**Background**
An integrator of service robots is fitting out a museum. It needs a two-wheeled, self-balancing robot with a camera arm that guides visitors, looks into showcases and hands out small items. The museum wants open-centred (hubless) wheels of adjustable height. The maker is a small precision-engineering workshop with two assemblers. Its gear cutter feeds only along the axis of a blank.

**Goals**
- Pass through a 420 mm gap with the arm raised or hanging.
- Drive at 0.7 m/s and climb ramps of 1 in 12.
- Drive with one wheel on a 45 mm plinth, which short ramps lead up to, with the body within 3° of upright.
- Hold the camera at least 750 mm above the floor, pan it 150° each way and tilt it from 15° down to 80° up.
- Carry a 0.5 kg item of 90 × 150 × 50 mm that visitors take from the front.
- Show a face and a line of text, and sense obstacles ahead and behind.
- Run for 4 hours at an average of 35 W.

**Constraints**
- 30 robots a year, for dry indoor use.
- Mass at most 12 kg, since one person lifts the robot into a van.
- It takes the museum's chargers for lithium-ion packs of 25.2 V nominal voltage, with a 5.5 × 2.1 mm plug. The battery must come out without taking the body apart.
- One emergency stop on top, struck with the palm, cuts every drive.
- The arm must not drop when power fails.
- The integrator exchanges a faulty wheel on site as one complete unit, with hand tools.
- Cost aim: €6,500 a robot, with at most €6,000 of tooling in all.

**Design reasoning**

**What the museum asks of the machine**

1. **Loads.** I budget 10 kg, or 98 N. Each wheel normally carries 49 N, but I size each lift for the full 98 N. A 1 in 12 ramp needs 98 × 0.083 × 0.063 / 2 = 0.26 N m at each wheel.

2. **Energy.** A 25.2 V, 6 Ah pack holds 151 Wh, which gives 4.3 h at 35 W.

**Wheels that change height**

3. **A crank lifts each wheel.** The alternative is a vertical slide. For 45 mm of travel, a 32 mm stem would need an open slot 77 mm high in each gear case. A crank needs only a round hole, which a sealed bearing closes. Its 26 mm throw gives 52 mm. On a 45 mm plinth 7 mm is left over, which tilts the body by 7/335, or 1.2°.

4. **Lift drive.** At mid-stroke the crank needs 98 × 0.026 = 2.5 N m, or 3.2 N m at the 12 kg limit with the item aboard. The motor gives 3 N m, times 26/20 through the gears, less losses: 3.6 N m rated. Its brake holds 0.06 × 100 × 1.3 = 7.8 N m. Stops lie 2° past each dead centre. For driving, the motor presses the crank on a stop, which takes out the backlash.

5. **Motors side by side.** Two 118 mm motors end to end need 236 mm, but only 208 mm lies between their seats. So the gear trains lean opposite ways, and the 36 mm motors pass each other with 4 mm to spare at their slimmer rear ends.

6. **A ring motor in each wheel.** A geared motor on an internal ring gear would be cheaper, but its backlash would disturb the balancing. The ring motor gives 1 N m rated and 3 N m peak. At 120 rpm the 126 mm tyre runs at 0.79 m/s. The peak takes 6 A × 4 Ω = 24 V, so it is available only near standstill. Two thin 88.9 × 101.6 mm bearings leave an 82 mm open bore.

**A body that moulds can't pay for**

7. **A metal frame inside thin covers.** Load-bearing moulded shells would save parts, but I expect one large mould alone to exceed the €6,000 tooling allowance. So a folded 2 mm aluminium frame carries the load, and 3 mm sintered nylon shells cover it. Below it, a 6 mm chassis plate, four pillars and a 6 mm floor plate join the frame to the lifts.

8. **Pocket.** At its floor the pocket is about 105 × 173 mm, and it is 73 mm deep. Its bottom slopes forward with the 4° draft, so a 6 mm sill behind the mouth is meant to keep the item in. A groove runs from the pocket round the left side; the arm does not stow in it.

9. **Lifting and stopping.** A recessed grip at the upper back lets the fingers curl up behind a rounded lip. The stop button stands in a dish that runs out over both shoulders to give a palm room. Were its head level with the crown, the crown would stop the palm before the button's stroke of up to 5 mm was done, so the head stands 8 mm higher.

**An arm beside the body**

10. **Shoulder.** A planetary motor in line with the joint would run 118 mm or more into the body, among the boards. A worm turns the motor upright against the side wall. With the arm level and stretched, estimated masses give 0.5 kg × 0.127 m + 0.2 × 0.30 + 0.2 × 0.38, times 9.81, or about 2 N m; the drive is rated 4 N m. The 4.1° lead angle holds the arm while friction stays above 0.07. Greased steel on bronze can fall below that, so this motor has a holding brake too. The brake holds 0.06 × 19 = 1.1 N m at the worm, where the arm brings at most 2/40 = 0.05 N m. With it the motor is 118 mm long and ends 5 mm above the groove's wall.

11. **Elbow.** The joint is a block only 14 mm thick, so the arm's outer face lies just 2 mm outside the wheel. Forearm and head need about 0.35 N m against 1 N m rated. A crossed-roller bearing takes the tilting moment. An aluminium tang runs on into the nylon forearm and is screwed to it.

12. **Head.** The wrist motor drives 20 teeth against 40, and the joint is rated 0.3 N m. Two geared steppers pan and tilt the camera, at 0.03 N m each. They home on stops, which saves encoders.

**Leads and electronics**

13. Two leads for each wheel pass through its hollow crank. Five pass through the shoulder shaft's 12 mm bore and on to the elbow; four go on through the wrist. They turn over rounded nylon bushes at crank, wrist and pan spindle. Either contact of the stop button opens a relay in the motor supply, and the brakes of lifts and shoulder then fall in.

**How each family is made**

- Shells, hatch, grip, pocket, deck, waist, fender, arm root, arm covers, forearm and head: sintered PA12, painted. The battery and head trays stay unpainted.
- Chassis, floor plate and gussets: laser-cut 6061. Frame and battery bar: laser-cut 5052; the frame is folded.
- Gear cases, shoulder and elbow housings, upper arm: milled 6061. Fits are cut from one side where possible.
- Cranks and shoulder shaft: turned and milled 7075. Wheel rings, rims, collars, spacers, pillars, wrist axle and pan spindle: turned 6061.
- Lift gears: hobbed 42CrMo4; the idler turns on a ground 100Cr6 pin. Worms: hardened and polished steel. Worm wheels: phosphor bronze without a throat, because the cutter feeds only axially; they are lapped in. Head gears: brass.
- Tyre: pressed natural rubber, from the design's only mould.
- Face panel and windows: laser-cut acrylic. Lead guard: polyester film.
- Bought: motors, bearings, encoders, battery, computer, displays, sensors, camera, switches and fasteners. The four circuit boards are the robot's own.

**Assembly and service**

1. Build each wheel on its crank, slide on the gear-case cover, and close the case by hand.
2. Screw pillars and both legs to the chassis; lower fender, deck, floor plate and waist over it.
3. Add frame, battery tray, boards and the bench-built shoulder.
4. Bolt on the finished arm and plug in its leads while the body is open.
5. Fit the rear shell, the front shell and the face panel.
6. Put in the battery, its bar and the hatch.

Wheel, crank and cover come off as one unit by three screws. The wheel's two leads and the lift encoder's must first be unplugged inside the body.

**Check against the brief**

- 420 mm gap: met, 366 mm over arm and wheel.
- 0.7 m/s: met, 0.79 m/s. Ramp: met, 0.26 of 1 N m.
- 45 mm plinth: met at rest on the stops, 1.2°. Moving up the ramp is to be tested, since one wheel then swings up to 26 mm ahead of the other. How the controller balances on that, and on the lift's backlash off its stops, must be worked out first. Only 16 mm stays free under a gear case whose wheel is raised.
- Camera height: met, 840 mm, and 788 mm with both wheels raised.
- Pan and tilt: met, 170° each way; 20° down to 90° up.
- Item: met for size; the sill's hold is to be tested, and the sill raised if the item slips out.
- Face, text and obstacle sensing: met, with two displays and two depth sensors.
- 4 hours: to be tested. A new pack's nominal capacity gives 4.3 h at 35 W, which leaves little for ageing: once the pack has lost over 7%, it misses the 4 hours. It needs cells of 3.5 Ah instead of 3, which give 25.2 × 7 / 35 = 5 h when new.
- 12 kg: to be weighed with the props, for which the 10 kg estimate leaves 2 kg.
- Charger and battery: met, with seven 3.6 V cells in series for 25.2 V and a 5.5 × 2.1 mm socket. Charging means taking off the hatch; removing the pack takes two more screws.
- Emergency stop: met. It cuts every drive, and a palm can press its head 8 mm down to the crown, for a stroke of at most 5 mm.
- Arm without power: met at the shoulder, by its brake; to be tested at the elbow, which relies on gear friction. With its motor dead, the elbow must hold the real forearm and head, stretched level, under vibration; otherwise it needs a motor with a higher gear ratio, since the block has no room for a brake.
- Wheel exchange: met with hand tools, but the body must be opened and the new wheel's leads threaded up to their sockets. Their plugs go on last, since the gear case's grommet has a 5 mm bore.
- Cost: not costed. Sintered shells, laser-cut plates and a single mould serve it. Before release, quotes must show whether a robot stays within €6,500 and all tooling within €6,000.
- 30 a year: the processes suit it.

**Weak spots**

- Standing without power is missed. Without power, and so after an emergency stop, the robot falls unless it is propped or laid down. Before release it needs props ahead and behind that drop without power and hold it from 0.7 m/s, on the ramp, at both wheel heights and with one wheel on the plinth. The model has none: their reach, their release and what carries their load must be worked out.
- In a fall the head may meet the floor at about 5 m/s. I estimate 33 MPa in the forearm against the nylon's 48 along its layers; this needs a drop test. The elbow has no slip clutch, and must get one if its worm drive doesn't survive that test.
- Props may bring the robot to 12 kg. At four times that weight I estimate 43 MPa in grip lugs 2 mm thick, against the 42 that the nylon bears across its layers. The lugs are therefore 3 mm thick, which leaves at most 43 × 2/3 = 29 MPa, still to be tested.
- The worm wheels touch their worms on a narrow band, so their wear at peak torque needs a test. If they wear too fast, the controller must cap the peaks nearer to the 2 and 0.35 N m that the joints need.

design.py (build123d, millimetres) builds the pieces and their assembly, and ends with product, the parts list, where each made piece names the folder of its shop programs. Its other words: bodies: what moves as one, the first standing still; joins: how the copies of a body hold; joints: a tree, each at 0 in the pose drawn; stops: copies that meet at the end of a range; couples: gears, screws, belts and cables; rolls: how it runs on the floor; cables: drawn only; order: each copy with the way it comes from, and how far; show: about six seconds of the product at work; along: threaded on before the wire is fixed; carries: the load of its use; yearly: how many are made in a year; spec: the ratings, loads, sizes and flows of such a product; drives: what moves each axis; tools: tool points with their payload; balances: it walks, flies, swims or balances; tolerances: datums, sizes and fits that matter, by piece. Part 1 of 5:

FILE: design.py
"""Two-wheeled service robot with hubless, height-adjustable wheels and a camera arm. x is to its right, y forward, z up."""

import math
from functools import cache

from build123d import *


# ---- Body
BODY_HALF, BODY_LEAN = 150, 1.5  # half width at the foot; the sides lean in this much
BODY_Z0, BODY_Z1 = 221, 623
BODY_Y = 54  # half depth
CROWN_Z, CROWN_FLAT = 490, 35  # where the upper corners begin; half of the flat top
BACK_R = 18
WALL = 3
SEAM = 0.3
PANEL_Y, PANEL_ROOT, PANEL_INSET = 68, 4.5, 14.5  # the raised front: its face, and how far its root and face lie inside the body's outline
FACE_HALF, FACE_TOP, FACE_HIGH, FACE_LOW, FACE_STEP, FACE_T = 123, 604, 482, 436, -17, 2
POCKET_X, POCKET_Z, POCKET_R, POCKET_FLOOR = (-11, 123), (280, 476), 32, -5
POCKET_SILL = 6  # the pocket's bottom steps down this far behind its mouth, so that what lies there stays in
GROOVE_Z, GROOVE_FLOOR, GROOVE_R = (320, 372), 34, 4
NOTCH_FLOOR = 10  # where the groove runs into the pocket, it deepens to this y
GROOVE_TURN, GROOVE_END = -123, -34  # x where the groove turns the corner; y where it runs out of the side
GROOVE_BUTT = GROOVE_END - 1  # there the two shells meet with square ends
GRIP_HALF, GRIP_Z, GRIP_R, GRIP_RIM = 117, (495, 597), 22, 12
GRIP_FLOOR, GRIP_BOSS, GRIP_LUG_T = -30, 7, 3
GRIP_LIP, GRIP_LIP_R = 2, 1.5  # depth and rounding of the lip by which the fingers lift the robot
HATCH_HALF, HATCH_Z, HATCH_R = 109.5, (237.5, 321.5), 20
HATCH_SLOT, HATCH_SLOT_Z = 113, (306, 316)
HATCH_MARK = (93.5, 30.5)  # the four slanted grooves, from the hatch's middle
HATCH_CLIPS, HATCH_CATCH = [sum(HATCH_Z) / 2 + z for z in (-15, 15)], 12  # heights of the snap arms at each end, and their length
NESTING = 40  # the two shells are sintered at this slant, to fit the powder bed
REAR_BOSSES = [(-114, 338), (114, 338), (-75, 478), (75, 478)]
FRONT_BOSSES = [(-91, 268), (91, 268)]
FRONT_WELLS = [(-70, 492), (104, 524)]  # screw wells under the face panel
FACE_MAGNETS, MAGNET, STEEL_DISC = [(-105, 530), (0, 594), (108, 496), (-24.5, 452)], (8, 2), (10, 0.5)  # they hold the face panel
LINER_LUGS = [(x, z) for x in (36, 76) for z in (POCKET_Z[0] - 6, POCKET_Z[1] + 6)]
GRIP_LUGS = [(x, z) for x in (-50, 50) for z in (GRIP_Z[0] - 14, GRIP_Z[1] + 5)]  # the grip drops between them on its way out under the dish
EYE_DISPLAY, TEXT_DISPLAY = (0, 545, 172, 72), (-72, 461, 76, 38)  # x, z, width, height
DISPLAY_T = 4.5

# ---- Waist, deck and fender
WAIST_HALF, WAIST_Y, WAIST_Z = 142, 47, 207
DECK_HALF, DECK_Y, DECK_Z, DECK_ARCH = 150, 55, 188, 81
FENDER_HALF, FENDER_R, FENDER_Z, FENDER_HEM, FENDER_CORNER = 151, 66, 119, 114, 22
NECK_HALF, NECK_Y, NECK_R, NECK_BLEND = 56, 42, 14, 4
WINDOW_W, WINDOW_H, WINDOW_UP = 79, 15, 27  # the sensor windows lean back by this angle
BEZEL_BLEND, BEZEL_EDGE = 3, 1.5
SENSOR_AT, SENSOR_EARS = (45, 150), [(-44, 0), (44, 0)]  # y and z of the depth sensors' ears; they look level

# ---- Chassis and frame
CHASSIS_HALF, CHASSIS_Y, CHASSIS_Z = 124, 34, (164, 170)
PILLARS, PILLAR_D = [(x, y) for x in (-42, 42) for y in (-26, 26)], 12
FENDER_SCREWS = [(-46, 0), (46, 0)]
CHASSIS_HOLES, CABLE_HOLES, CABLE_HOLE_D = [(-20, 0), (0, 0), (20, 0)], [(-15, 21), (15, 21)], 16  # for the leads, in the chassis and in the floor
SPEAKER_AT = (0, -28.5)
FLOOR_HALF, FLOOR_Y, FLOOR_T = 136, 42.5, 6
FLOOR_TOP = WAIST_Z + FLOOR_T
DECK_SCREWS = [(x, y) for x in (-128, 128) for y in (-30, 30)]
GUSSET_X, GUSSET_T, GUSSET_H, GUSSET_TOE, GUSSET_TAP = 116, 8, 70, 8, 11
FOOT_SCREWS, TOE_SCREWS = [(-106, 4), (106, 4)], [(-GUSSET_X, 35), (GUSSET_X, 35)]
GUSSET_SCREWS = [(x, z) for x in (-GUSSET_X, GUSSET_X) for z in (235, 277)]
FRAME_T, FRAME_BEND = 2, 2
SPINE_Y = -12  # front face of the frame's upright
SPINE_HALF, SPINE_TOP, FLANGE_Y, FLANGE_Z = 131, 580, -36, (232, 560)
FOOT_HALF, FOOT_Y = 121, 42
BATTERY, BATTERY_Z, BATTERY_BACK = (140, 38, 70), 277, -8  # fourteen 18650 cells in two layers
TRAY_SCREWS = [(x, z) for x in (-104, 104) for z in (248, 292)]
SOCKET_X, SOCKET_Z, WING_Y, BAR_X, BAR_Z = -84, 304, -42, 78, 254
PACK_SOCKET_AT, PACK_SOCKET_EARS = (90, -30, 306), [(-10.5, 0), (10.5, 0)]  # the battery plugs in here from below, within the hatch's opening
FINGER_NOTCH = (262, 288)  # in both ends of the battery's tray
SWITCH_AT = (82, -22, WAIST_Z - 2)  # the main switch hangs under the deck
STOP_AT, STOP_RISE = (0, 6, 604), 27  # the stop button stands in a dish along the body's top, its head above the crown by more than its stroke
STOP_DISH = (60, (220, 84))  # its floor and its mouth; it runs out over both shoulders below the button's head, so that a palm strikes it and fingers can turn it
BOARD_T, STANDOFF = 1.6, 12
WHEEL_BOARD, WHEEL_BOARD_AT = (82, 48), [(-67, 17), (67, 17)]
ARM_BOARD, ARM_BOARD_AT = (104, 68), (8, 528)
POWER_BOARD, POWER_BOARD_AT = (128, 96), (44, 404)
COMPUTER, COMPUTER_AT, USB_PORTS = (85, 56), (-68, 372), (-9, 9)  # it stands on end, with its ports up
CAMERA_PORT = (28, 0)  # its keyed inner USB 2.0 socket: 5 V, the pair, ground and shield
BOARD_INSET, BOARD_HOLE, BOARD_CORNER = 4, 3.2, 2  # BOARD_INSET: screw holes from a board's edges
VOLTS = 25.2
WHEEL_SOCKETS = {"supply": (35.3, 0), "wheel": (14, -19.5), "sensors": (-4, -17.5), "lift": (10, 19.5), "reader": (-22, 17.5)}
ARM_SOCKETS = {"supply": (-29, -27.5), "shoulder": (11.5, -29), "reader": (30, -28), "elbow": (45, 20), "wrist": (45, 8), "pan": (45, -3), "tilt": (45, -15)}
POWER_SOCKETS = {"battery": (46, -31.5), "switch": (49, -20), "charge": (8, -38.5), "left": (-46, -33), "right": (-27, -33), "arm": (-14, 33), "stop": (27, 39), "computer": (45, 38.5)}
STOP_PEGS = (3, [(-2.35, 4.32), (2.35, 4.32)])  # holes for the pegs of the stop button's socket, Molex Micro-Fit 43650-0400

# ---- Wheels. Along a wheel's axis, 0 is its middle and + is outward.
WHEEL_D, WHEEL_W, WHEEL_X = 126, 29, 167.5
RING_BORE, RING_FLANGE_D = 82, 104
TREAD_GROOVE = 6  # two grooves, this far from the middle
WHEEL_BEARING = (88.9, 101.6, 6.35)  # bore, outside, width
WHEEL_BEARING_AT = 5.65  # inner side of each
RIM_ID, RIM_OD, RIM_HALF = 114, 118, 12
STATOR_D, STACK, WINDING_HALF, ROTOR_ID = 106, 6, 4.4, 107
ROTOR_W, ROTOR_IRON = 8, 111  # its width, and the bore of its steel ring
STATOR_SPACER, SPACER_GAP = (92.6, WHEEL_BEARING_AT - STACK / 2), 8  # one each side, from the stack to a bearing's inner ring; the leads pass through its gap
RING_THREAD = (88, 0.75)
SADDLE_SCREWS = [(angle, z) for angle in (-13.5, 13.5) for z in (-6, 6)]  # radial, from the ring's top
SADDLE_DOWEL, SADDLE_DOWEL_Z, SADDLE_END = (4, 10), 5, 9
LEAD_HOLE, LEAD_HOLE_Z = 6.5, -4.3  # the motor's leads go in between the stator's stack and the inner bearing

# ---- Lifts. Their pieces have Y up from the crank's axis, and Z outward from the robot's middle.
CRANK_Z, THROW, CRANK_HEAD_D = 89, 26, 32
CARRIER_W, CARRIER_IN, CARRIER_OUT, CARRIER_DROP = 34, 87, 151, 4  # CARRIER_DROP: the centre of its round underside lies this far below the crank
CARRIER_STEP, GEAR_FLOOR, CARRIER_FACE, COVER_OUT = 104, 110.5, 122, 131  # the gear case, deep inside the fender
CARRIER_TOP = CHASSIS_Z[0] - CRANK_Z
CRANK_TEETH, IDLER_TEETH, PINION_TEETH = 26, 26, 20  # module 1
IDLER_WAY, PINION_WAY = 81, 49  # from each gear to the next; the trains lean, so that the two motors lie side by side
GEAR_Z, GEAR_W = 111, 9
CRANK_D, CRANK_END_D, CRANK_BORE, CRANK_END = 15, 12, 7, 102
INNER_BEARING_Z, OUTER_BEARING_Z, READER_Z, READER_SEAT = 102.5, 142, 137, 8.05
LEAD_OUT, CRANK_BUSH = (10, 96.5), (6, 8, 11, 5, 1)  # the leads turn over a nylon bush: bore, outside, flange, length under it, its thickness
IDLER_PIN, IDLER_BUSH = 5.98, (6.03, 10.03, 10)  # 6 f7; the sintered bush as bought, whose bore closes to 6 H7 on the press's mandrel
COVER_SCREWS = [(-12.5, 12.5), (21.5, 20), (9, 66)]
CARRIER_SCREWS = [(-3, 113), (21, 113)]  # X and Z on its top; a spanner reaches them through the fender's open end
CARRIER_DOWELS, LEG_DOWEL = [(-12, 113), (29.5, 113)], (4, 12)  # they set the wheel square to the chassis
LIFT_OVER = 2  # a crank's stops lie this far beyond its dead centres, so that the robot's weight seats a lowered crank on its stop
LIFT_PIN, LIFT_STOP_R, LIFT_TRACK = (3, 10), 13, (3.2, 2.5)  # a pin in the crank runs in a track of this width and depth
KEY = (4, 10)  # DIN 6885 A 4 x 4 x 10
MOTOR_D, MOTOR_PILOT, MOTOR_PCD, MOTOR_SHAFT = 36, 22, 28, (8, 7)  # 36 mm planetary gear motors; shaft and size over its flat
LIFT_SHAFT = tuple(size - 0.02 for size in MOTOR_SHAFT)  # 8 f7, with room for retaining compound under pinion and bearing
LIFT_MOTOR_L, SHOULDER_MOTOR_L = 118, 118  # both with a brake

# ---- Shoulder. Its pieces have X forward, Y up and Z inward from the housing's outer face.
SHOULDER_Y, SHOULDER_Z, HUB_D = 12, 548, 38
SHOULDER_X = -126
HUB_END, HUB_SLANT = -170.5, 16  # the hub's end follows the curl of the arm
HUB_PCD, HUB_BORE = 28, 12
HUB_DOWEL, HUB_DOWELS = (4, 12), [(-HUB_PCD / 2, 0), (HUB_PCD / 2, 0)]  # they carry the shoulder's torque into the arm
LIMITER, HUB_WASHER = (4.5, 6, 3), (4.3, 9, 0.8)  # steel sleeves take the hub screws' clamp off the nylon; bore, outside, length
HOUSING_X, HOUSING_Y, HOUSING_T, CAP_T = (SPINE_Y - SHOULDER_Y, 42), (-34, 30), 30, 8
SHOULDER_TEETH, SHOULDER_WORM_D = 40, 14  # module 1
WORM_X, WORM_Z = (SHOULDER_TEETH + SHOULDER_WORM_D) / 2, HOUSING_T / 2
WORM_BEVEL = 2.3  # both worms' ends, so that their threads don't run out in a feather edge
CAP_SCREWS = [(x, y) for x in (-18.5, 18.5) for y in (-18.5, 18.5)]
HOUSING_SCREWS = [(y, z) for y in (-28, 25.5) for z in (6, 24)]
FLANGE_SCREWS, FLANGE_T = [(x, z) for x in (-8, 4) for z in (6, 24)], 16

# ---- Upper arm. Its pieces have Y along it from the shoulder, X across and Z as the robot's x.
ARM_LEAN, ARM_L, ARM_W = 11, 253, 58
ARM_TIP, ARM_HEEL = 54, 37  # past the elbow and past the shoulder
ARM_OUT, ARM_IN, ROOT_IN, ARM_EDGE = -184, -177.5, -174.5, 0.6
ARM_COVER_T = 1.2
CURL_FROM, CURL_R, ROOT_TOP = 36, 125, 60
LAP_Z, LAP_HOLE, LAP_SCREWS = -180.5, (3.4, 6.8), [(x, y) for x in (-19, 19) for y in (42, 54)]
ARM_FLOOR, ELBOW_FLOOR = -179, -180.3  # floors of the cable channel

# ---- Elbow. Its pieces have X forward, Y up and Z inward from the block's outer face.
ELBOW_X = -177
ELBOW_Y = SHOULDER_Y - ARM_L * math.sin(math.radians(ARM_LEAN))
ELBOW_Z = SHOULDER_Z + ARM_L * math.cos(math.radians(ARM_LEAN))
BLOCK_R, BLOCK_END, BLOCK_T, BLOCK_EDGE = 26, 32, 14, 0.6
BLOCK_SPLIT = 7.5
TANG_END, TANG_HALF, TANG_ROOT_R, TANG_INSERT = 49, 19.5, 2, 5.7  # the housing runs on as a tang, let into the forearm's outer face
TANG_SCREWS, TANG_HOLE, TANG_HEAD = [(x, y) for x in (36.5, 45) for y in (-15.5, 15.5)], 3.6, (6, 3.1)
ELBOW_TEETH, ELBOW_WORM_D, ELBOW_MODULE = 30, 8, 1
ELBOW_CENTRES, ELBOW_WORM_SLANT = (ELBOW_TEETH * ELBOW_MODULE + ELBOW_WORM_D) / 2, 25
ELBOW_WORM_L, ELBOW_MOTOR_AT, ELBOW_MOTOR_L = 14, 11.1, 35
WORM_BEARING = (3, 8, 3)  # one at each end of the worm
ELBOW_BEARING, ELBOW_BEARING_Z = (15, 26, 5), 0.8
ELBOW_PCD, ELBOW_BORE = 11, 6.5
ELBOW_RANGE, ELBOW_STOP_R, ELBOW_TRACK = 135, 17, (3, 1.5)  # a pin in the arm runs in a track of this width and depth; the elbow homes on its end
BLOCK_SCREWS = [(-18, 11), (-10, -20), (27.5, -18.8), (26, 19)]
BLOCK_DOWELS, DOWEL = [(-21.5, -5), (5, 21.5)], (2.5, 8)
DUCT_Z = (3, 11.5)  # the cables pass from the block into the forearm between these heights
GUARD_Z, GUARD_HOLE, GUARD_FLAT = (10.1, 10.6), 12.5, 13.5  # a disc between the worm wheel and the cables, with a flat that clears the worm

# ---- Forearm, seen from above. u runs along the sleeve and v across it, from the wrist.
WRIST_X, WRIST_Y, WRIST_DROP, CRANKED = -23.5, 68, 4, 30
STRAP_H, SLEEVE_H = 44, 47
STRAP_V, SLEEVE_V, SLEEVE_U = (34, 41), (32.8, 43), (-121, -27)
TAB_T, TAB_V, TAB_R, TAB_EDGE = 6.5, (-21, 43), 12, 1.5
SKIN = 1.2  # the forearm's cover
SLEEVE_ROOM = [(-113, 13), (-31, 18)]  # u and half height; its rails taper with the bending moment, so that the whole sleeve springs in a fall

# ---- Head. Its pieces have Z up and X along the wrist's axis.
HEAD_D, HEAD_OUT, WRIST_H, HEAD_NOD = 66, 43, 22, 5
SOLE_Z, FOOT_H, RING_TOP, DOME_Z, DOME_RISE = -2.5, 8, 33, 59, 39
BAND_Z = 15  # the shallow band round the back of the ring starts here
HEAD_SEAM = (0.5, 0.3)  # width and depth of the seam that runs down the front and across the sole
BALL_D, BALL_Z, SLOT_W, SLOT_Z, SLOT_EDGE = 58, 65, 37, 38, 0.6
BALL_HALF, CHEEK = 19.5, (20.3, 23.8)
LENS_D, LENS_AT, LENS_UP = 33, 24, 25
WRIST_CONE_D = 26
HEAD_WALL = 2.5
HEAD_TEETH, HEAD_PINION_TEETH, HEAD_GEAR_W, FINE = 40, 20, 3.5, 0.5  # FINE: their module
HEAD_CENTRES = (HEAD_TEETH + HEAD_PINION_TEETH) * FINE / 2
HEAD_SHAFT, HEAD_BORE, HEAD_BEARING = (8, 7.2), 4.5, (8, 12, 3.5)
HEAD_BUSH = (4, HEAD_BORE, 6, 4, 0.8)  # where the leads turn out of the wrist axle and the pan spindle
SMALL_SHAFT = (3, 2.5)  # D shaft of the small motors
ELBOW_SHAFT = tuple(size - 0.02 for size in SMALL_SHAFT)  # 3 f8, with room for retaining compound under worm and bearings
WRIST_MOTOR_AT = (-15.5, -12, 13)
MOTOR_WALL, TRAY_SLOT = 2.5, 0.8  # the tray slides in its slots to set the wrist's mesh
WRIST_SEAT, PAN_SEAT = (-31.3, -24.7), (23.2, 29.4)  # the bosses between the bearings' flanges
PAN_MOTOR_Z, STEPPER_OFFSET, STEPPER_EARS = 16.4, 4, 25
YOKE_Z = 32  # the yoke's seat on the pan spindle
TRAY_Z, HEAD_TRAY_SCREWS = (5.5, 7.5), [(-21, 15), (24, 8), (5, -25)]
SPINDLE_PCD, AXLE_PCD = 22, 14
DOME_SCREWS = [(-23, 14), (23, -14)]
PAN_STOP_R, TILT_STOP = 28, (5.8, 5, -44)  # the steppers home on stops; the tilt pin's X, and its own and its stop's angle ahead of plumb
WRIST_RANGE, WRIST_STOP_R = 120, 6.8  # a pin in the wrist's gear meets a block in the head ring
WRIST_BLOCK, GEAR_WINDOW = (-19.6, -15.5), 12  # that block's two faces; the ring's top is open this wide over the gear
TILT_MOTOR_X, TILT_LOCK_X, CAMERA_Y = 13.5, 22.4, 19.5

PRESS, PRINT_PRESS, BOND = 0.016, 0.04, 0.03  # interference of a bearing in its seat (half of it on a shaft) and in nylon; play for retaining compound
DOWEL_PRESS, STOP_PIN = 0.02, (2.5, 6)  # holes for pressed pins are reamed this much under them
SLIP = 0.02  # bores with a key or a flat, and the second holes of dowels, are this much over what they take
SHIM = 0.5  # the shims of lifts and shoulder are picked from sets of 0.1 to 1.2, to leave each stack 0.02 to 0.1 of play
LEAD_IN = 0.3  # chamfer at the mouths of seats and the ends of spigots
PILOT_29, PILOT_22 = 2.3, 1.7  # pilot holes for ISO 7049 tapping screws 2.9 and 2.2


# ---------------------------------------------------------------- sketches and features
CUT, KEEP = Mode.SUBTRACT, Mode.INTERSECT


def pad(sketch, a, b, along="Z", mode=Mode.ADD):
    """Extrudes a sketch from a to b along an axis or a plane's normal. Sketches along X are drawn in y and z, along Y in x and z."""
    if along == "Y":
        along, a, b = Plane.XZ, -b, -a
    plane = {"X": Plane.YZ, "Z": Plane.XY}[along] if isinstance(along, str) else along
    return extrude(plane.offset(a) * sketch, amount=b - a, dir=plane.z_dir, mode=mode)


def at_y(y, sketch):
    return Plane.XZ.offset(-y) * sketch


def discs(d, points=((0, 0),)):
    with BuildSketch() as s:
        with Locations(*points):
            Circle(d / 2)
    return s.sketch


def outline(*points):
    """A polygon; a third number rounds that corner."""
    with BuildSketch() as s:
        corners = [p[:2] for p in points]
        area = sum(a[0] * b[1] - a[1] * b[0] for a, b in zip(corners, corners[1:] + corners[:1]))
        Polygon(*(corners if area > 0 else corners[::-1]), align=None)
        for x, y, *r in points:
            if r and r[0]:
                fillet(s.vertices().sort_by_distance((x, y, 0))[0], r[0])
    return s.sketch


def rect(u0, u1, v0, v1, r=0, upper=None):
    """A rectangle with corner radius r, or r below and upper above."""
    upper = r if upper is None else upper
    return outline((u0, v0, r), (u1, v0, r), (u1, v1, upper), (u0, v1, upper))


def slot(a, b, width):
    with BuildSketch() as s:
        SlotCenterPoint(((a[0] + b[0]) / 2, (a[1] + b[1]) / 2), b, width)
    return s.sketch


def arch(half, z0, z1, spring, flat, r=0, lean=0):
    """An outline with upright sides that sweep, from the height spring, into a flat top; r rounds its lower corners."""
    with BuildSketch() as s:
        with BuildLine():
            rise = 0.7 * (z1 - spring)
            for side in (1, -1):
                Line((side * (half + lean), z0), (side * half, spring))
                Bezier((side * half, spring), (side * (half - lean * rise / (spring - z0)), spring + rise), (side * (flat + 0.78 * (half - flat)), z1), (side * flat, z1))
            Line((-flat, z1), (flat, z1))
            Line((-half - lean, z0), (half + lean, z0))
        make_face()
        if r:
            fillet(s.vertices().group_by(Axis.Y)[0], r)
    return s.sketch


def d_shape(d, over):
    """The section of a shaft with a flat on +X."""
    with BuildSketch() as s:
        Circle(d / 2)
        with Locations((over, 0)):
            Rectangle(d, d, mode=CUT)
    return s.sketch


def spun(profile, mode=Mode.ADD):
    """Revolves a profile of (diameter, z) or (diameter, z, corner radius) about Z."""
    return revolve(Plane.XZ * outline(*[(d / 2, *rest) for d, *rest in profile]), Axis.Z, mode=mode)


def polar(r, angle):
    return r * math.cos(math.radians(angle)), r * math.sin(math.radians(angle))


def circle_of(pcd, count, start=45):
    return [polar(pcd / 2, start + 360 * k / count) for k in range(count)]


def corners_of(size, centre=(0, 0)):
    """The screw holes of a board."""
    return [(centre[0] + a * (size[0] / 2 - BOARD_INSET), centre[1] + b * (size[1] / 2 - BOARD_INSET)) for a in (-1, 1) for b in (-1, 1)]


def facing(point, way, across=None):
    """A place at point whose +Z is way."""
    return Location(Plane(point, x_dir=across, z_dir=way))


def holes(places, d, depth, sink=0):
    """Holes that run down -Z of each place; sink is the diameter of a 90 degree countersink."""
    with Locations(*places):
        Cylinder(d / 2, depth, align=(Align.CENTER, Align.CENTER, Align.MAX), mode=CUT)
        if sink:
            Cone(d / 2, sink / 2, (sink - d) / 2, align=(Align.CENTER, Align.CENTER, Align.MAX), mode=CUT)


def bore_seat(d, mouth, floor, at=(0, 0), along="Z"):
    """A bore along Z or Y from its mouth to its floor, with a lead-in."""
    out = math.copysign(1, mouth - floor)
    place = facing((*at, mouth), (0, 0, out)) if along == "Z" else facing((at[0], mouth, at[1]), (0, out, 0))
    holes([place], d, abs(floor - mouth), sink=d + 2 * LEAD_IN)


def spigot(d, root, end):
    spun([(0, root), (d, root), (d, end + math.copysign(LEAD_IN, root - end)), (d - 2 * LEAD_IN, end), (0, end)])


NESTED = Rot(NESTING, 0, 0)


def nested(shell):
    """A shell as it lies in the powder bed."""
    with BuildPart() as p:
        add(shell.transform_shape(Matrix(NESTED.wrapped.Transformation())))
    return p.part


# ---------------------------------------------------------------- body
def body_outline(inset=0, foot=None, r=0):
    return arch(BODY_HALF - BODY_LEAN - inset, BODY_Z0 + (inset if foot is None else foot), BODY_Z1 - inset, CROWN_Z, CROWN_FLAT, r, BODY_LEAN)


def face_outline(grow=0):
    half, step = FACE_HALF + grow, FACE_STEP + grow
    with BuildSketch() as s:
        add(arch(half, FACE_LOW - grow, FACE_TOP + grow, 520, CROWN_FLAT))
        add(rect(step, BODY_HALF, BODY_Z0, FACE_HIGH - grow), mode=CUT)
        for corner, r in (((step, FACE_HIGH), POCKET_R), ((step, FACE_LOW), 9), ((-half, FACE_LOW), 10), ((half, FACE_HIGH), 9)):
            fillet(s.vertices().sort_by_distance((*corner, 0))[0], r)
    return s.sketch


def pocket_outline(inset=0, drop=0):
    return rect(POCKET_X[0] + inset, POCKET_X[1] - inset, POCKET_Z[0] + inset - drop, POCKET_Z[1] - inset, POCKET_R - inset)


def grip_outline(inset=0, lift=0):
    return arch(GRIP_HALF - inset, GRIP_Z[0] + inset, GRIP_Z[1] - inset + lift, 520 + 0.6 * inset, 28, max(GRIP_R - inset, 5))


def hatch_outline(inset=0):
    return rect(-HATCH_HALF + inset, HATCH_HALF - inset, HATCH_Z[0] + inset, HATCH_Z[1] - inset, HATCH_R - inset)


def groove_plan(grow=0):
    """The groove from above: across the front and round the left corner."""
    return outline((POCKET_X[0] + 5, GROOVE_FLOOR - grow), (POCKET_X[0] + 5, PANEL_Y + 5), (-BODY_HALF - 5, PANEL_Y + 5),
                   (-BODY_HALF - 5, GROOVE_END - 12 - 2.6 * grow), (GROOVE_TURN + 0.66 * grow, GROOVE_FLOOR - grow, 4 + grow))


def notch_outline(grow=0, front=PANEL_Y + 1):
    """Where the groove runs into the pocket, from the side."""
    (low, high), r = GROOVE_Z, TAB_R + grow
    return outline((NOTCH_FLOOR - grow, low - grow, r), (front, low - grow), (front, high + grow), (NOTCH_FLOOR - grow, high + grow, r))


def display_outline(display, grow=0):
    x, z, w, h = display
    return rect(x - w / 2 - grow, x + w / 2 + grow, z - h / 2 - grow, z + h / 2 + grow)


def hub_gate(grow=0):
    """The slot in the left side by which the rear shell passes the shoulder."""
    return slot((SHOULDER_Y, SHOULDER_Z), (PANEL_Y + HUB_D, SHOULDER_Z), HUB_D + 1.6 + 2 * grow)


def make_rear_shell():
    def dish(grow, top):
        floor, (length, width) = STOP_DISH
        with BuildSketch() as mouth:
            Ellipse(length / 2 + grow, width / 2 + grow)
        with BuildPart() as d:
            loft([Pos(*STOP_AT[:2], STOP_AT[2] - grow) * discs(floor + 2 * grow), Pos(*STOP_AT[:2], top) * mouth.sketch])
        return d.part

    inner = WALL - BODY_Y
    with BuildPart() as room:
        pad(body_outline(WALL), inner, BODY_Y + 1, "Y")
        fillet(room.edges().group_by(Axis.Y)[0].filter_by(lambda e: e.center().Z > BODY_Z0 + 2 * WALL), BACK_R - WALL)
        add(dish(WALL, BODY_Z1 - 1), mode=CUT)
    with BuildPart() as p:
        pad(body_outline(), -BODY_Y, BODY_Y, "Y")
        fillet(p.edges().group_by(Axis.Y)[0].filter_by(lambda e: e.center().Z > BODY_Z0 + 1), BACK_R)
        fillet(p.edges().group_by(Axis.Y)[-1].filter_by(lambda e: e.center().Z > BODY_Z0 + 1), 2)
        add(room.part, mode=CUT)
        pad(rect(WALL - WAIST_HALF, WAIST_HALF - WALL, WALL - WAIST_Y, PANEL_Y, 9), BODY_Z0 - 1, BODY_Z0 + WALL + 1, mode=CUT)
        pad(rect(-BODY_HALF + WALL, BODY_HALF - WALL, BODY_Y - WALL - SEAM, PANEL_Y), BODY_Z0 - 1, BODY_Z0 + WALL + 1, mode=CUT)
        pad(rect(-BODY_HALF - 1, 2 * WALL - BODY_HALF, GROOVE_BUTT - SEAM, PANEL_Y), GROOVE_Z[0] - WALL - SEAM, GROOVE_Z[1] + WALL + SEAM, mode=CUT)
        pad(hub_gate(), -BODY_HALF - 1, -BODY_HALF / 2, "X", CUT)
        # hatch opening with its ledge
        pad(hatch_outline(-4), inner, inner + 2, "Y")
        for z in HATCH_CLIPS:
            pad(rect(-HATCH_HALF - 1, HATCH_HALF + 1, z - 7, z + 7), inner, inner + HATCH_CATCH, "Y")
        pad(hatch_outline(), -BODY_Y - 1, inner, "Y", CUT)
        pad(hatch_outline(3), inner, inner + HATCH_CATCH, "Y", CUT)
        # grip opening and screw bosses
        pad(discs(7, GRIP_LUGS), inner, inner + GRIP_BOSS, "Y")
        pad(grip_outline(-SEAM), -BODY_Y - 1, inner + GRIP_BOSS, "Y", CUT)
        pad(discs(PILOT_29, GRIP_LUGS), inner - 1.5, inner + GRIP_BOSS, "Y", CUT)
        # the stop button's dish
        add(dish(0, BODY_Z1 + 0.5), mode=CUT)
        pad(discs(16.2, [STOP_AT[:2]]), STOP_AT[2] - WALL, STOP_AT[2], mode=CUT)  # panel hole of a 16 mm button
        # posts to the frame
        seat = SPINE_Y - FRAME_T
        for x, z in REAR_BOSSES:
            loft([at_y(inner - 1, discs(14, [(x, z)])), at_y(seat, discs(9, [(x, z)]))])
        pad(discs(PILOT_29, REAR_BOSSES), seat - 10, seat, "Y", CUT)
    return nested(p.part)


def make_front_shell():
    back, seat = BODY_Y - WALL, PANEL_Y - FACE_T
    with BuildPart() as side:  # what fills the rear shell's slot in front of the shoulder
        pad(body_outline(), SHOULDER_Y + 8, BODY_Y, "Y")
        pad(body_outline(WALL + 1), SHOULDER_Y, back, "Y", CUT)
        pad(hub_gate(-SEAM), -BODY_HALF - 1, SHOULDER_X - 4, "X", KEEP)
        pad(discs(HUB_D + 1.6, [(SHOULDER_Y, SHOULDER_Z)]), -BODY_HALF - 1, 0, "X", CUT)
    with BuildPart() as groove:
        pad(groove_plan(), *GROOVE_Z)
        fillet((groove.edges() - groove.edges().filter_by(Axis.Z)).filter_by(lambda e: e.center().Y <= GROOVE_FLOOR + 0.1 and e.center().X > -BODY_HALF), GROOVE_R)
    with BuildPart() as trough:
        pad(groove_plan(WALL), GROOVE_Z[0] - WALL, GROOVE_Z[1] + WALL)
        pad(body_outline(), GROOVE_BUTT, BODY_Y, "Y", KEEP)
    with BuildPart() as room:
        loft([at_y(back - 1, body_outline(PANEL_ROOT + 2, r=26)), at_y(PANEL_Y - WALL, body_outline(PANEL_INSET + 2, r=17))], ruled=True)
        pad(rect(-BODY_HALF, POCKET_X[0] + 5, GROOVE_Z[0] - WALL, GROOVE_Z[1] + WALL), back - 2, PANEL_Y, "Y", CUT)
        pad(face_outline(2), seat - 2.5, PANEL_Y, "Y", CUT)
    with BuildPart() as p:
        loft([at_y(BODY_Y, body_outline(PANEL_ROOT, 3, 28)), at_y(PANEL_Y, body_outline(PANEL_INSET, 14, 19))], ruled=True)
        fillet(p.edges().group_by(Axis.Y)[-1], 3)
        pad(body_outline(WALL + SEAM, 0), back, BODY_Y, "Y")
        add(room.part, mode=CUT)
        add([trough.part, side.part])
        pad(notch_outline(WALL, GROOVE_FLOOR - 1), POCKET_X[0] - WALL, POCKET_X[0] + 1, "X")
        add(groove.part, mode=CUT)
        pad(discs(8, LINER_LUGS), PANEL_Y - 11, seat - 0.5, "Y")
        pad(pocket_outline(), 0, PANEL_Y + 1, "Y", CUT)
        pad(discs(PILOT_29, LINER_LUGS), PANEL_Y - 11, PANEL_Y - 3.5, "Y", CUT)
        # beds for the face panel and the displays
        pad(face_outline(SEAM), seat, PANEL_Y + 1, "Y", CUT)
        for display in (EYE_DISPLAY, TEXT_DISPLAY):
            pad(display_outline(display, 2.3), seat - DISPLAY_T - 2, seat - 1, "Y")
            pad(display_outline(display, SEAM), seat - DISPLAY_T, seat, "Y", CUT)
            pad(display_outline(display, -6), back, seat, "Y", CUT)
        pad(discs(STEEL_DISC[0] + 3, FACE_MAGNETS), seat - 4.5, seat - 1, "Y")
        pad(discs(STEEL_DISC[0] + 0.8, FACE_MAGNETS), seat - STEEL_DISC[1], seat, "Y", CUT)
        pad(discs(MAGNET[0] + 0.3, FACE_MAGNETS), seat - STEEL_DISC[1] - MAGNET[1], seat, "Y", CUT)
        # posts to the frame
        for x, z in FRONT_BOSSES:
            loft([at_y(SPINE_Y, discs(9, [(x, z)])), at_y(PANEL_Y - 2, discs(12, [(x, z)]))])
        pad(discs(PILOT_29, FRONT_BOSSES), SPINE_Y, SPINE_Y + 10, "Y", CUT)
        pad(discs(12, FRONT_WELLS), SPINE_Y, seat - 1, "Y")
        pad(discs(8, FRONT_WELLS), SPINE_Y + 3, seat, "Y", CUT)
        pad(discs(3.4, FRONT_WELLS), SPINE_Y, SPINE_Y + 3, "Y", CUT)
    return nested(p.part)


def make_face_panel():
    with BuildPart() as p:
        pad(face_outline(), 0, FACE_T)
    return p.part


def make_pocket_liner():
    wall, mouth, draft, rim = 2.5, 9.5, 4, PANEL_Y - 8

    def section(inset, y):
        return at_y(y, pocket_outline(inset + (PANEL_Y - y) * math.tan(math.radians(draft)), POCKET_SILL))

    def tub(inset, front, floor, r):
        with BuildPart() as t:
            loft([section(inset, front), section(inset, floor)], ruled=True)
            fillet(t.edges().group_by(Axis.Y)[0], r)
        return t.part

    with BuildPart() as p:
        add(tub(mouth - wall, rim, POCKET_FLOOR - wall, 12 + wall))
        pad(pocket_outline(SEAM), rim, PANEL_Y, "Y")
        pad(notch_outline(wall, PANEL_Y - 1), POCKET_X[0] + SEAM, POCKET_X[0] + 14, "X")
        for x, z in LINER_LUGS:
            inward = 14 if z < POCKET_Z[0] else -14
            pad(slot((x, z), (x, z + inward), 8), PANEL_Y - 14, PANEL_Y - 11, "Y")
        add(tub(mouth, rim, POCKET_FLOOR, 12), mode=CUT)
        extrude(at_y(PANEL_Y, pocket_outline(mouth)), amount=PANEL_Y - rim, dir=(0, -1, 0), taper=draft, mode=CUT)
        fillet(p.faces().sort_by(Axis.Y)[-1].inner_wires()[0].edges(), 7)
        pad(notch_outline(), POCKET_X[0] - 1, POCKET_X[0] + 20, "X", CUT)
        pad(discs(3.2, LINER_LUGS), PANEL_Y - 15, PANEL_Y - 10, "Y", CUT)
    return p.part


def make_grip():
    face, lug = -BODY_Y - 1, WALL + GRIP_BOSS - BODY_Y
    lip = face + 4
    bowl = [(lip + GRIP_LIP, GRIP_RIM, 0), (face + 11, GRIP_RIM + 1.5, 7), (GRIP_FLOOR - 8, GRIP_RIM + 4.5, 12), (GRIP_FLOOR - 2.5, GRIP_RIM + 9.5, 13), (GRIP_FLOOR, GRIP_RIM + 17, 13)]  # y, inset, room for the fingers
    back = [(-1, 3), (0.4, 2), (1.8, 0), (2.2, 0), (2.6, 0)]  # the wall's back lies this far behind each, and this much higher where the roof slopes
    with BuildPart() as p:
        pad(grip_outline(), face, face + 6, "Y")
        chamfer(p.edges().group_by(Axis.Y)[0], 0.8)
        loft([at_y(y + behind, grip_outline(inset - 2.5, lift + higher)) for (y, inset, lift), (behind, higher) in zip(bowl, back)])
        for x, z in GRIP_LUGS:
            inward = 24 if z < GRIP_Z[0] else -12
            pad(slot((x, z), (x, z + inward), 8), lug, lug + GRIP_LUG_T, "Y")
        loft([at_y(face, grip_outline(GRIP_RIM - 6)), at_y(lip, grip_outline(GRIP_RIM - 2))], ruled=True, mode=CUT)
        pad(grip_outline(GRIP_RIM), lip, lip + GRIP_LIP, "Y", CUT)
        fillet(p.faces().filter_by(Plane.XZ).sort_by(Axis.Y)[1].inner_wires()[0].edges(), GRIP_LIP_R)
        loft([at_y(y, grip_outline(inset, lift)) for y, inset, lift in bowl], mode=CUT)
        pad(discs(3.2, GRIP_LUGS), lug - 1, lug + GRIP_LUG_T + 1, "Y", CUT)
    return p.part


def make_hatch():
    inner, middle, (low, high) = WALL - BODY_Y, sum(HATCH_Z) / 2, HATCH_SLOT_Z
    with BuildPart() as p:
        pad(hatch_outline(0.5), -BODY_Y, inner, "Y")
        chamfer(p.edges().group_by(Axis.Y)[0], 0.5)
        # finger slot, with a lip to pull on
        pad(outline((inner, low - 2), (inner + 4.5, high - 4), (inner + 4.5, high + 2.2), (inner, high + 2.2)), -HATCH_SLOT / 2 - 2, HATCH_SLOT / 2 + 2, "X")
        pad(rect(2 - HATCH_SLOT / 2, HATCH_SLOT / 2 - 2, high - 1, high + 1.2), 2 - BODY_Y, inner + 3, "Y", CUT)
        loft([at_y(-BODY_Y, rect(-HATCH_SLOT / 2, HATCH_SLOT / 2, low, high, 4, 1.5)), at_y(inner + 3, rect(2 - HATCH_SLOT / 2, HATCH_SLOT / 2 - 2, high - 3.5, high, 1.5, 1))], ruled=True, mode=CUT)
        for a in (-1, 1):
            for b in (-1, 1):
                x, z = a * HATCH_MARK[0], middle + b * HATCH_MARK[1]
                pad(slot((x - 4.5 * a, z - 3.2 * b), (x + 4.5 * a, z + 3.2 * b), 3), -BODY_Y, -BODY_Y + 1.2, "Y", CUT)
            # snap arms, which catch 0.8 behind the ledge; their 45 degree backs let go at about 20 N
            arm = [(-HATCH_CATCH, 0), (-0.2, 0), (0.8, 1), (1.3, 1), (4.5, -0.4), (4.5, -1.2), (-HATCH_CATCH, -1.2)]
            for z in HATCH_CLIPS:
                pad(outline(*[(a * (HATCH_HALF - 3.2 + h), inner + HATCH_CATCH + y) for y, h in arm]), z - 4, z + 4)
    return p.part


# ---------------------------------------------------------------- waist, deck and fender
def make_waist():
    with BuildPart() as p:
        pad(rect(-WAIST_HALF, WAIST_HALF, -WAIST_Y, WAIST_Y, 12, 4), WAIST_Z, BODY_Z0 - SEAM)
        pad(rect(WALL - WAIST_HALF, WAIST_HALF - WALL, WALL - WAIST_Y, WAIST_Y - WALL, 9, 1), WAIST_Z, BODY_Z0, mode=CUT)
        for x, y in DECK_SCREWS:
            pad(slot((x, y), (math.copysign(WAIST_HALF - 5.5, x), y), 9), FLOOR_TOP, FLOOR_TOP + 3)
        pad(discs(3.2, DECK_SCREWS), FLOOR_TOP, FLOOR_TOP + 3, mode=CUT)
    return p.part


def make_deck():
    under = WAIST_Z - WALL
    with BuildPart() as p:
        pad(rect(-DECK_HALF, DECK_HALF, -DECK_Y, DECK_Y, 14, 5), DECK_Z, WAIST_Z)
        fillet(p.edges().group_by(Axis.Z)[-1], 2)
        pad(rect(WALL - DECK_HALF, DECK_HALF - WALL, WALL - DECK_Y, DECK_Y - WALL, 11, 2), DECK_Z, under, mode=CUT)
        pad(discs(2 * DECK_ARCH, [(0, FENDER_Z)]), -DECK_HALF, DECK_HALF, "X", CUT)
        pad(discs(8, DECK_SCREWS), under - 6, under)
        pad(discs(PILOT_29, DECK_SCREWS), under - 5, WAIST_Z, mode=CUT)
        pad(rect(WALL - NECK_HALF, NECK_HALF - WALL, WALL - NECK_Y, NECK_Y - WALL, NECK_R - WALL), under, WAIST_Z, mode=CUT)
        pad(discs(6, FOOT_SCREWS + TOE_SCREWS), under, WAIST_Z, mode=CUT)
        pad(Pos(*SWITCH_AT[:2]) * rect(-11, 11, -8, 8, 1), under, SWITCH_AT[2], mode=CUT)
        pad(Pos(*SWITCH_AT[:2]) * rect(-9.6, 9.6, -6.5, 6.5), under, WAIST_Z, mode=CUT)  # cut-out for a 21 x 15 rocker switch
    return p.part


def window_plane(side):
    """Z runs out from the fender's axis through the front (1) or rear (-1) window; Y is up."""
    y, z = polar(1, WINDOW_UP)
    return Plane((0, 0, FENDER_Z), x_dir=(-side, 0, 0), z_dir=(0, side * y, z))


def window_outline(grow=0):
    return rect(-WINDOW_W / 2 - grow, WINDOW_W / 2 + grow, -WINDOW_H / 2 - grow, WINDOW_H / 2 + grow, 1.5 + grow, 6 + grow)


def make_fender():
    def section(r):
        return (discs(2 * r, [(0, FENDER_Z)]) & rect(-r, r, FENDER_Z, FENDER_Z + r)) + rect(-r, r, FENDER_HEM, FENDER_Z)

    floor, (ear_y, ear_z) = CHASSIS_Z[1], SENSOR_AT
    ears = [(x, side * ear_y) for x, _ in SENSOR_EARS for side in (1, -1)]
    with BuildPart() as room:
        pad(section(FENDER_R - WALL), -FENDER_HALF, FENDER_HALF, "X")
        pad(discs(7, ears), ear_z, floor, mode=CUT)  # posts for the depth sensors
    with BuildPart() as p:
        pad(section(FENDER_R), -FENDER_HALF, FENDER_HALF, "X")
        pad(rect(-FENDER_HALF, FENDER_HALF, FENDER_HEM, WAIST_Z, FENDER_CORNER, 0), -FENDER_R - 1, FENDER_R + 1, "Y", KEEP)
        pad(rect(-NECK_HALF, NECK_HALF, -NECK_Y, NECK_Y, NECK_R), floor - 5, WAIST_Z - WALL)
        fillet(p.edges(Select.NEW), NECK_BLEND)
        for side in (1, -1):
            plane = window_plane(side)
            loft([plane.offset(FENDER_R - WALL) * window_outline(7.5), plane.offset(FENDER_R + 1) * window_outline(3)], ruled=True)
            fillet(p.edges(Select.NEW), BEZEL_BLEND)
            fillet(p.faces().filter_by(plane).sort_by(Axis(plane.origin, plane.z_dir))[-1].edges(), BEZEL_EDGE)
        add(room.part, mode=CUT)
        pad(discs(PILOT_29, ears), ear_z, ear_z + 9, mode=CUT)
        pad(rect(WALL - NECK_HALF, NECK_HALF - WALL, WALL - NECK_Y, NECK_Y - WALL, NECK_R - WALL), floor, WAIST_Z, mode=CUT)
        # two shelves in the neck, which lie on the chassis
        for x, y in FENDER_SCREWS:
            side = math.copysign(1, x)
            pad(rect(x - 6 * side, side * NECK_HALF, -14, 14), floor, floor + WALL)
            pad(rect(side * (NECK_HALF - WALL), side * NECK_HALF, -14, 14), floor, FENDER_Z + FENDER_R)
        pad(discs(3.4, FENDER_SCREWS), floor, floor + WALL, mode=CUT)
        for side in (1, -1):
            plane = window_plane(side)
            pad(window_outline(0.2), FENDER_R - 2, FENDER_R + 2, plane, CUT)
            pad(rect(2 - WINDOW_W / 2, WINDOW_W / 2 - 2, 2 - WINDOW_H / 2, WINDOW_H / 2 - 2, 4), FENDER_R - 2 * WALL, FENDER_R, plane, CUT)
    return p.part


def make_sensor_window():
    with BuildPart() as p:
        pad(window_outline(), 0, FACE_T)
    return p.part


# ---------------------------------------------------------------- upper arm
def curl(z0, z1, top):
    """The arm's root from the side, between the levels z0 and z1 of its straight part."""
    centre = (CURL_FROM, ROOT_IN + CURL_R)
    bent = (discs(2 * (centre[1] - z0), [centre]) - discs(2 * (centre[1] - z1), [centre])) & rect(-ARM_HEEL - 5, CURL_FROM, ARM_OUT - 1, centre[1])
    return bent + rect(CURL_FROM, top, z0, z1)


def arm_outline():
    return slot((0, ARM_W / 2 - ARM_HEEL), (0, ARM_L + ARM_TIP - ARM_W / 2), ARM_W)


HUB_PLANE = Plane((0, 0, HUB_END), x_dir=(1, 0, 0), z_dir=(0, *polar(1, 90 - HUB_SLANT)))  # the hub's slanted end; +Z is toward the body


def rim_of(part, level):
    """The edges round the side of a curled piece whose straight stretch lies at this level."""
    def on_side(edge):
        y, z = edge.center().Y, edge.center().Z
        return abs(math.hypot(min(y - CURL_FROM, 0), z - ROOT_IN - CURL_R) - (ROOT_IN + CURL_R - level)) < 0.1 and abs(y - CURL_FROM) > 0.1

    return part.edges().filter_by(on_side)

def make_arm_root():
    skin = ARM_OUT + ARM_COVER_T
    with BuildPart() as p:
        pad(curl(skin, ROOT_IN, ROOT_TOP), -ARM_W / 2, ARM_W / 2, "X")
        pad(arm_outline(), ARM_OUT, 0, mode=KEEP)
        fillet(rim_of(p, ROOT_IN).filter_by(lambda e: e.center().Y < ROOT_TOP - 1), ARM_EDGE)
        pad(rect(-ARM_W, ARM_W, CURL_FROM, ROOT_TOP), ARM_OUT, LAP_Z, mode=CUT)
        pad(discs(4, LAP_SCREWS), LAP_Z, LAP_Z + 5, mode=CUT)  # for M3 heat-set inserts
        # seat, dowels and screws of the hub
        with BuildSketch() as seat:
            Ellipse(HUB_D / 2 + 0.2, HUB_D / 2 / math.cos(math.radians(HUB_SLANT)) + 1)
        pad(seat.sketch, 0, 8, HUB_PLANE, CUT)
        pad(discs(LIMITER[1] - PRINT_PRESS, circle_of(HUB_PCD, 4)) + discs(HUB_DOWEL[0] + SLIP, HUB_DOWELS), -12, 0, HUB_PLANE, CUT)
        pad(discs(HUB_WASHER[1] + 0.5, circle_of(HUB_PCD, 4)), -12, -LIMITER[2], HUB_PLANE, CUT)
        # cable way
        pad(discs(HUB_BORE), ARM_OUT, 0, mode=CUT)
        pad(curl(ARM_OUT - 0.5, ARM_FLOOR + 1, ROOT_TOP + 1) & rect(0, ROOT_TOP + 1, ARM_OUT - 1, 0), -4.5, 4.5, "X", CUT)
    return p.part


def arm_channel():
    return rect(7 - ARM_W / 2, ARM_W / 2 - 7, ROOT_TOP + 8, ARM_L - 22, 8) + slot((0, CURL_FROM - 6), (0, ROOT_TOP + 12), 9)


def arm_elbow_pocket():
    return rect(-14, 14, ARM_L - 32, ARM_L + 9, 6)


def blade_outline():
    return arm_outline() & rect(-ARM_W, ARM_W, CURL_FROM + SEAM, 2 * ARM_L)


ARM_BOSS = (18.5, ELBOW_X + ELBOW_BEARING_Z)  # diameter, level


def make_upper_arm():
    skin, boss = ARM_OUT + ARM_COVER_T, ARM_BOSS[1]
    with BuildPart() as p:
        pad(blade_outline(), skin, ARM_IN)
        chamfer(p.edges().group_by(Axis.Z)[-1], ARM_EDGE)
        pad(rect(-ARM_W, ARM_W, 0, ROOT_TOP + SEAM), LAP_Z, ARM_IN, mode=CUT)
        pad(arm_channel(), skin, ARM_FLOOR, mode=CUT)
        pad(arm_elbow_pocket(), skin, ELBOW_FLOOR, mode=CUT)
        holes([facing((x, y, skin), (0, 0, -1)) for x, y in LAP_SCREWS], LAP_HOLE[0], 3, sink=LAP_HOLE[1])
        # the boss that bears on the elbow bearing and centres the worm wheel
        pad(discs(ARM_BOSS[0], [(0, ARM_L)]), ARM_IN, boss)
        bore_seat(ELBOW_BEARING[0] + 0.04, boss, ARM_IN, (0, ARM_L))
        pad(discs(ELBOW_BORE, [(0, ARM_L)]), skin, boss, mode=CUT)
        pad(discs(2.2, [(x, ARM_L + y) for x, y in circle_of(ELBOW_PCD, 4)]), skin, boss, mode=CUT)
        pad(discs(STOP_PIN[0] - DOWEL_PRESS, [(0, ARM_L + ELBOW_STOP_R)]), skin, ARM_IN, mode=CUT)
    return p.part


def make_arm_cover():
    with BuildPart() as p:
        pad(curl(ARM_OUT, ARM_OUT + ARM_COVER_T, 2 * ARM_L), -ARM_W / 2, ARM_W / 2, "X")
        pad(arm_outline(), ARM_OUT - 1, 0, mode=KEEP)
        fillet(rim_of(p, ARM_OUT), ARM_EDGE)
    return p.part


# ---------------------------------------------------------------- forearm: x, y and z as the robot's, from the elbow
ELBOW_PLANE = Plane.YZ
WRIST_AT = (WRIST_X - ELBOW_X, WRIST_Y - ELBOW_Y)
SLEEVE = Pos(*WRIST_AT) * Rot(0, 0, CRANKED)  # u, v
TAB_PLANE = Plane(SLEEVE * Location(Plane.YZ))  # its normal is u
SLEEVE_PLANE = Plane(SLEEVE * Location(Plane.XZ))  # its normal is -v
WORM_SLANT = Rot(0, 0, ELBOW_WORM_SLANT) * Pos(0, -ELBOW_CENTRES)  # X along the elbow's worm, from its middle
WORM_LINE = Pos(0, 0, BLOCK_SPLIT) * WORM_SLANT * facing((0, 0, 0), (1, 0, 0), (0, 1, 0))  # Z along it


def uv(u, v):
    return tuple((SLEEVE * Pos(u, v)).position)[:2]


def tang_outline(grow=0):
    """The elbow housing from its axis forward."""
    end, r, half = BLOCK_END + grow, BLOCK_R + grow, TANG_HALF + grow
    upper = [(0, r, 0), (end, r, 1.5 + grow), (end, half, TANG_ROOT_R - grow), (TANG_END + grow, half, 3 + grow)]
    return outline(*upper, *[(x, -y, corner) for x, y, corner in upper[::-1]])


@cache
def forearm_skin():
    start = BLOCK_END + SEAM
    with BuildPart() as p:
        pad(outline((BLOCK_T, start), (*uv(SLEEVE_U[0] - 3, STRAP_V[0]), 4), (*uv(-TAB_T, STRAP_V[0]), 1), uv(-TAB_T, TAB_V[0]), uv(0, TAB_V[0]), uv(0, TAB_V[1]),
                    uv(-3, TAB_V[1]), (*uv(-3, STRAP_V[1] - 1), 1), (*uv(-14, STRAP_V[1]), 20), (*uv(SLEEVE_U[0] - 7, STRAP_V[1]), 8), (0.5, BLOCK_END + 20, 20), (0.5, start)), -STRAP_H / 2, STRAP_H / 2)
        pad(SLEEVE * rect(*SLEEVE_U, *SLEEVE_V, 1), -SLEEVE_H / 2, SLEEVE_H / 2)
        ends = rect(TAB_V[0] - 1, TAB_V[0] + TAB_R, -STRAP_H, STRAP_H) - rect(TAB_V[0], TAB_V[1], -STRAP_H / 2, STRAP_H / 2, TAB_R)
        pad(ends, -TAB_T - 1, 1, TAB_PLANE, CUT)
        tab = p.faces().filter_by(TAB_PLANE).sort_by(Axis(TAB_PLANE.origin, TAB_PLANE.z_dir))[-1]
        chamfer(tab.edges().sort_by(Axis(TAB_PLANE.origin, TAB_PLANE.x_dir))[:-1], TAB_EDGE)
    return p.part


def cover_plan():
    """The skin of the forearm's rear face that is its cover."""
    corner, step = SKIN - TAB_T, SLEEVE_U[1] - 2
    return SLEEVE * outline((SLEEVE_U[0], TAB_V[0] - 2), (corner, TAB_V[0] - 2), (corner, STRAP_V[0] + SKIN), (step, STRAP_V[0] + SKIN), (step, SLEEVE_V[0] + SKIN), (SLEEVE_U[0], SLEEVE_V[0] + SKIN))


def make_forearm():
    floor, tail = STRAP_V[1] - 2, ELBOW_MOTOR_AT + ELBOW_MOTOR_L
    with BuildPart() as p:
        add(forearm_skin())
        pad(cover_plan(), -SLEEVE_H, SLEEVE_H, mode=CUT)
        # bed of the elbow housing's tang, with holes for M3 heat-set inserts, and room for the motor's tail
        pad(tang_outline(SEAM), 0, BLOCK_SPLIT, ELBOW_PLANE, CUT)
        pad(discs(4, TANG_SCREWS), BLOCK_SPLIT, BLOCK_SPLIT + TANG_INSERT + 0.5, ELBOW_PLANE, CUT)
        pad(WORM_SLANT * rect(20, tail - 5, -6.5, 6.5) + rect(BLOCK_END, BLOCK_END + 6, -1, DUCT_Z[0]), BLOCK_SPLIT, BLOCK_T - 1.1, ELBOW_PLANE, CUT)
        pad(slot((0, 0), (1.3, 0), 9.8), tail - 5, tail + 0.6, Plane(Location(ELBOW_PLANE) * WORM_LINE), CUT)
        # cable way: a duct through the root, then channels under the cover
        (near, low), (far, high) = SLEEVE_ROOM
        duct = outline((BLOCK_SPLIT, BLOCK_END), (12.6, BLOCK_END), uv(SLEEVE_U[0] - 3.5, STRAP_V[0] + 1.5), uv(near + 1, STRAP_V[0] + 1.5), uv(near + 1, floor), uv(SLEEVE_U[0] - 6, floor), (BLOCK_SPLIT, TANG_END + SEAM))
        pad(duct, *DUCT_Z, mode=CUT)
        pad(outline((near, -low, 1.5), (far, -high, 5), (far, high, 5), (near, low, 1.5)), 3 - SLEEVE_V[1], -STRAP_V[0], SLEEVE_PLANE, CUT)
        pad(SLEEVE * outline((far - 1, STRAP_V[0]), (-TAB_T, STRAP_V[0]), (-TAB_T, -3), (-1.5, -3), (-1.5, floor - 0.5, 5), (-14, floor), (far - 1, floor)), -WRIST_DROP - 3.5, 3.5 - WRIST_DROP, mode=CUT)
        # seat of the wrist axle
        wrist = Pos(0, -WRIST_DROP)
        pad(wrist * discs(HEAD_SHAFT[0] + 0.2), -TAB_T, 0, TAB_PLANE, CUT)
        pad(wrist * discs(2.4, circle_of(AXLE_PCD, 3, 60)), -TAB_T, 0, TAB_PLANE, CUT)
        for at in circle_of(AXLE_PCD, 3, 60):  # the heads' pockets open into the cable way
            pad(wrist * slot((0, 0), at, 4.4), -TAB_T, -3, TAB_PLANE, CUT)
    return p.part


def make_forearm_cover():
    with BuildPart() as p:
        add(forearm_skin())
        pad(cover_plan(), -SLEEVE_H, SLEEVE_H, mode=KEEP)
    return p.part


# ---------------------------------------------------------------- head
WRIST_AXIS = Plane((0, 0, WRIST_H), x_dir=(0, 1, 0), z_dir=(1, 0, 0))
HEAD_ROOM = HEAD_D - 2 * HEAD_WALL
FOOT_CLIPS = (20, 160, 290)
PAN_EARS = [(x, HEAD_CENTRES + STEPPER_OFFSET) for x in (-STEPPER_EARS / 2, STEPPER_EARS / 2)]


def head_seam(section, turn=-CRANKED):
    """Cuts the seam; its section is drawn fore and aft."""
    pad(section, -HEAD_SEAM[0] / 2, HEAD_SEAM[0] / 2, Plane(Rot(0, 0, turn) * Location(Plane.YZ)), CUT)


def front_seam():
    return rect(HEAD_D / 2 - HEAD_SEAM[1], HEAD_D, FOOT_H, SLOT_Z + 1)
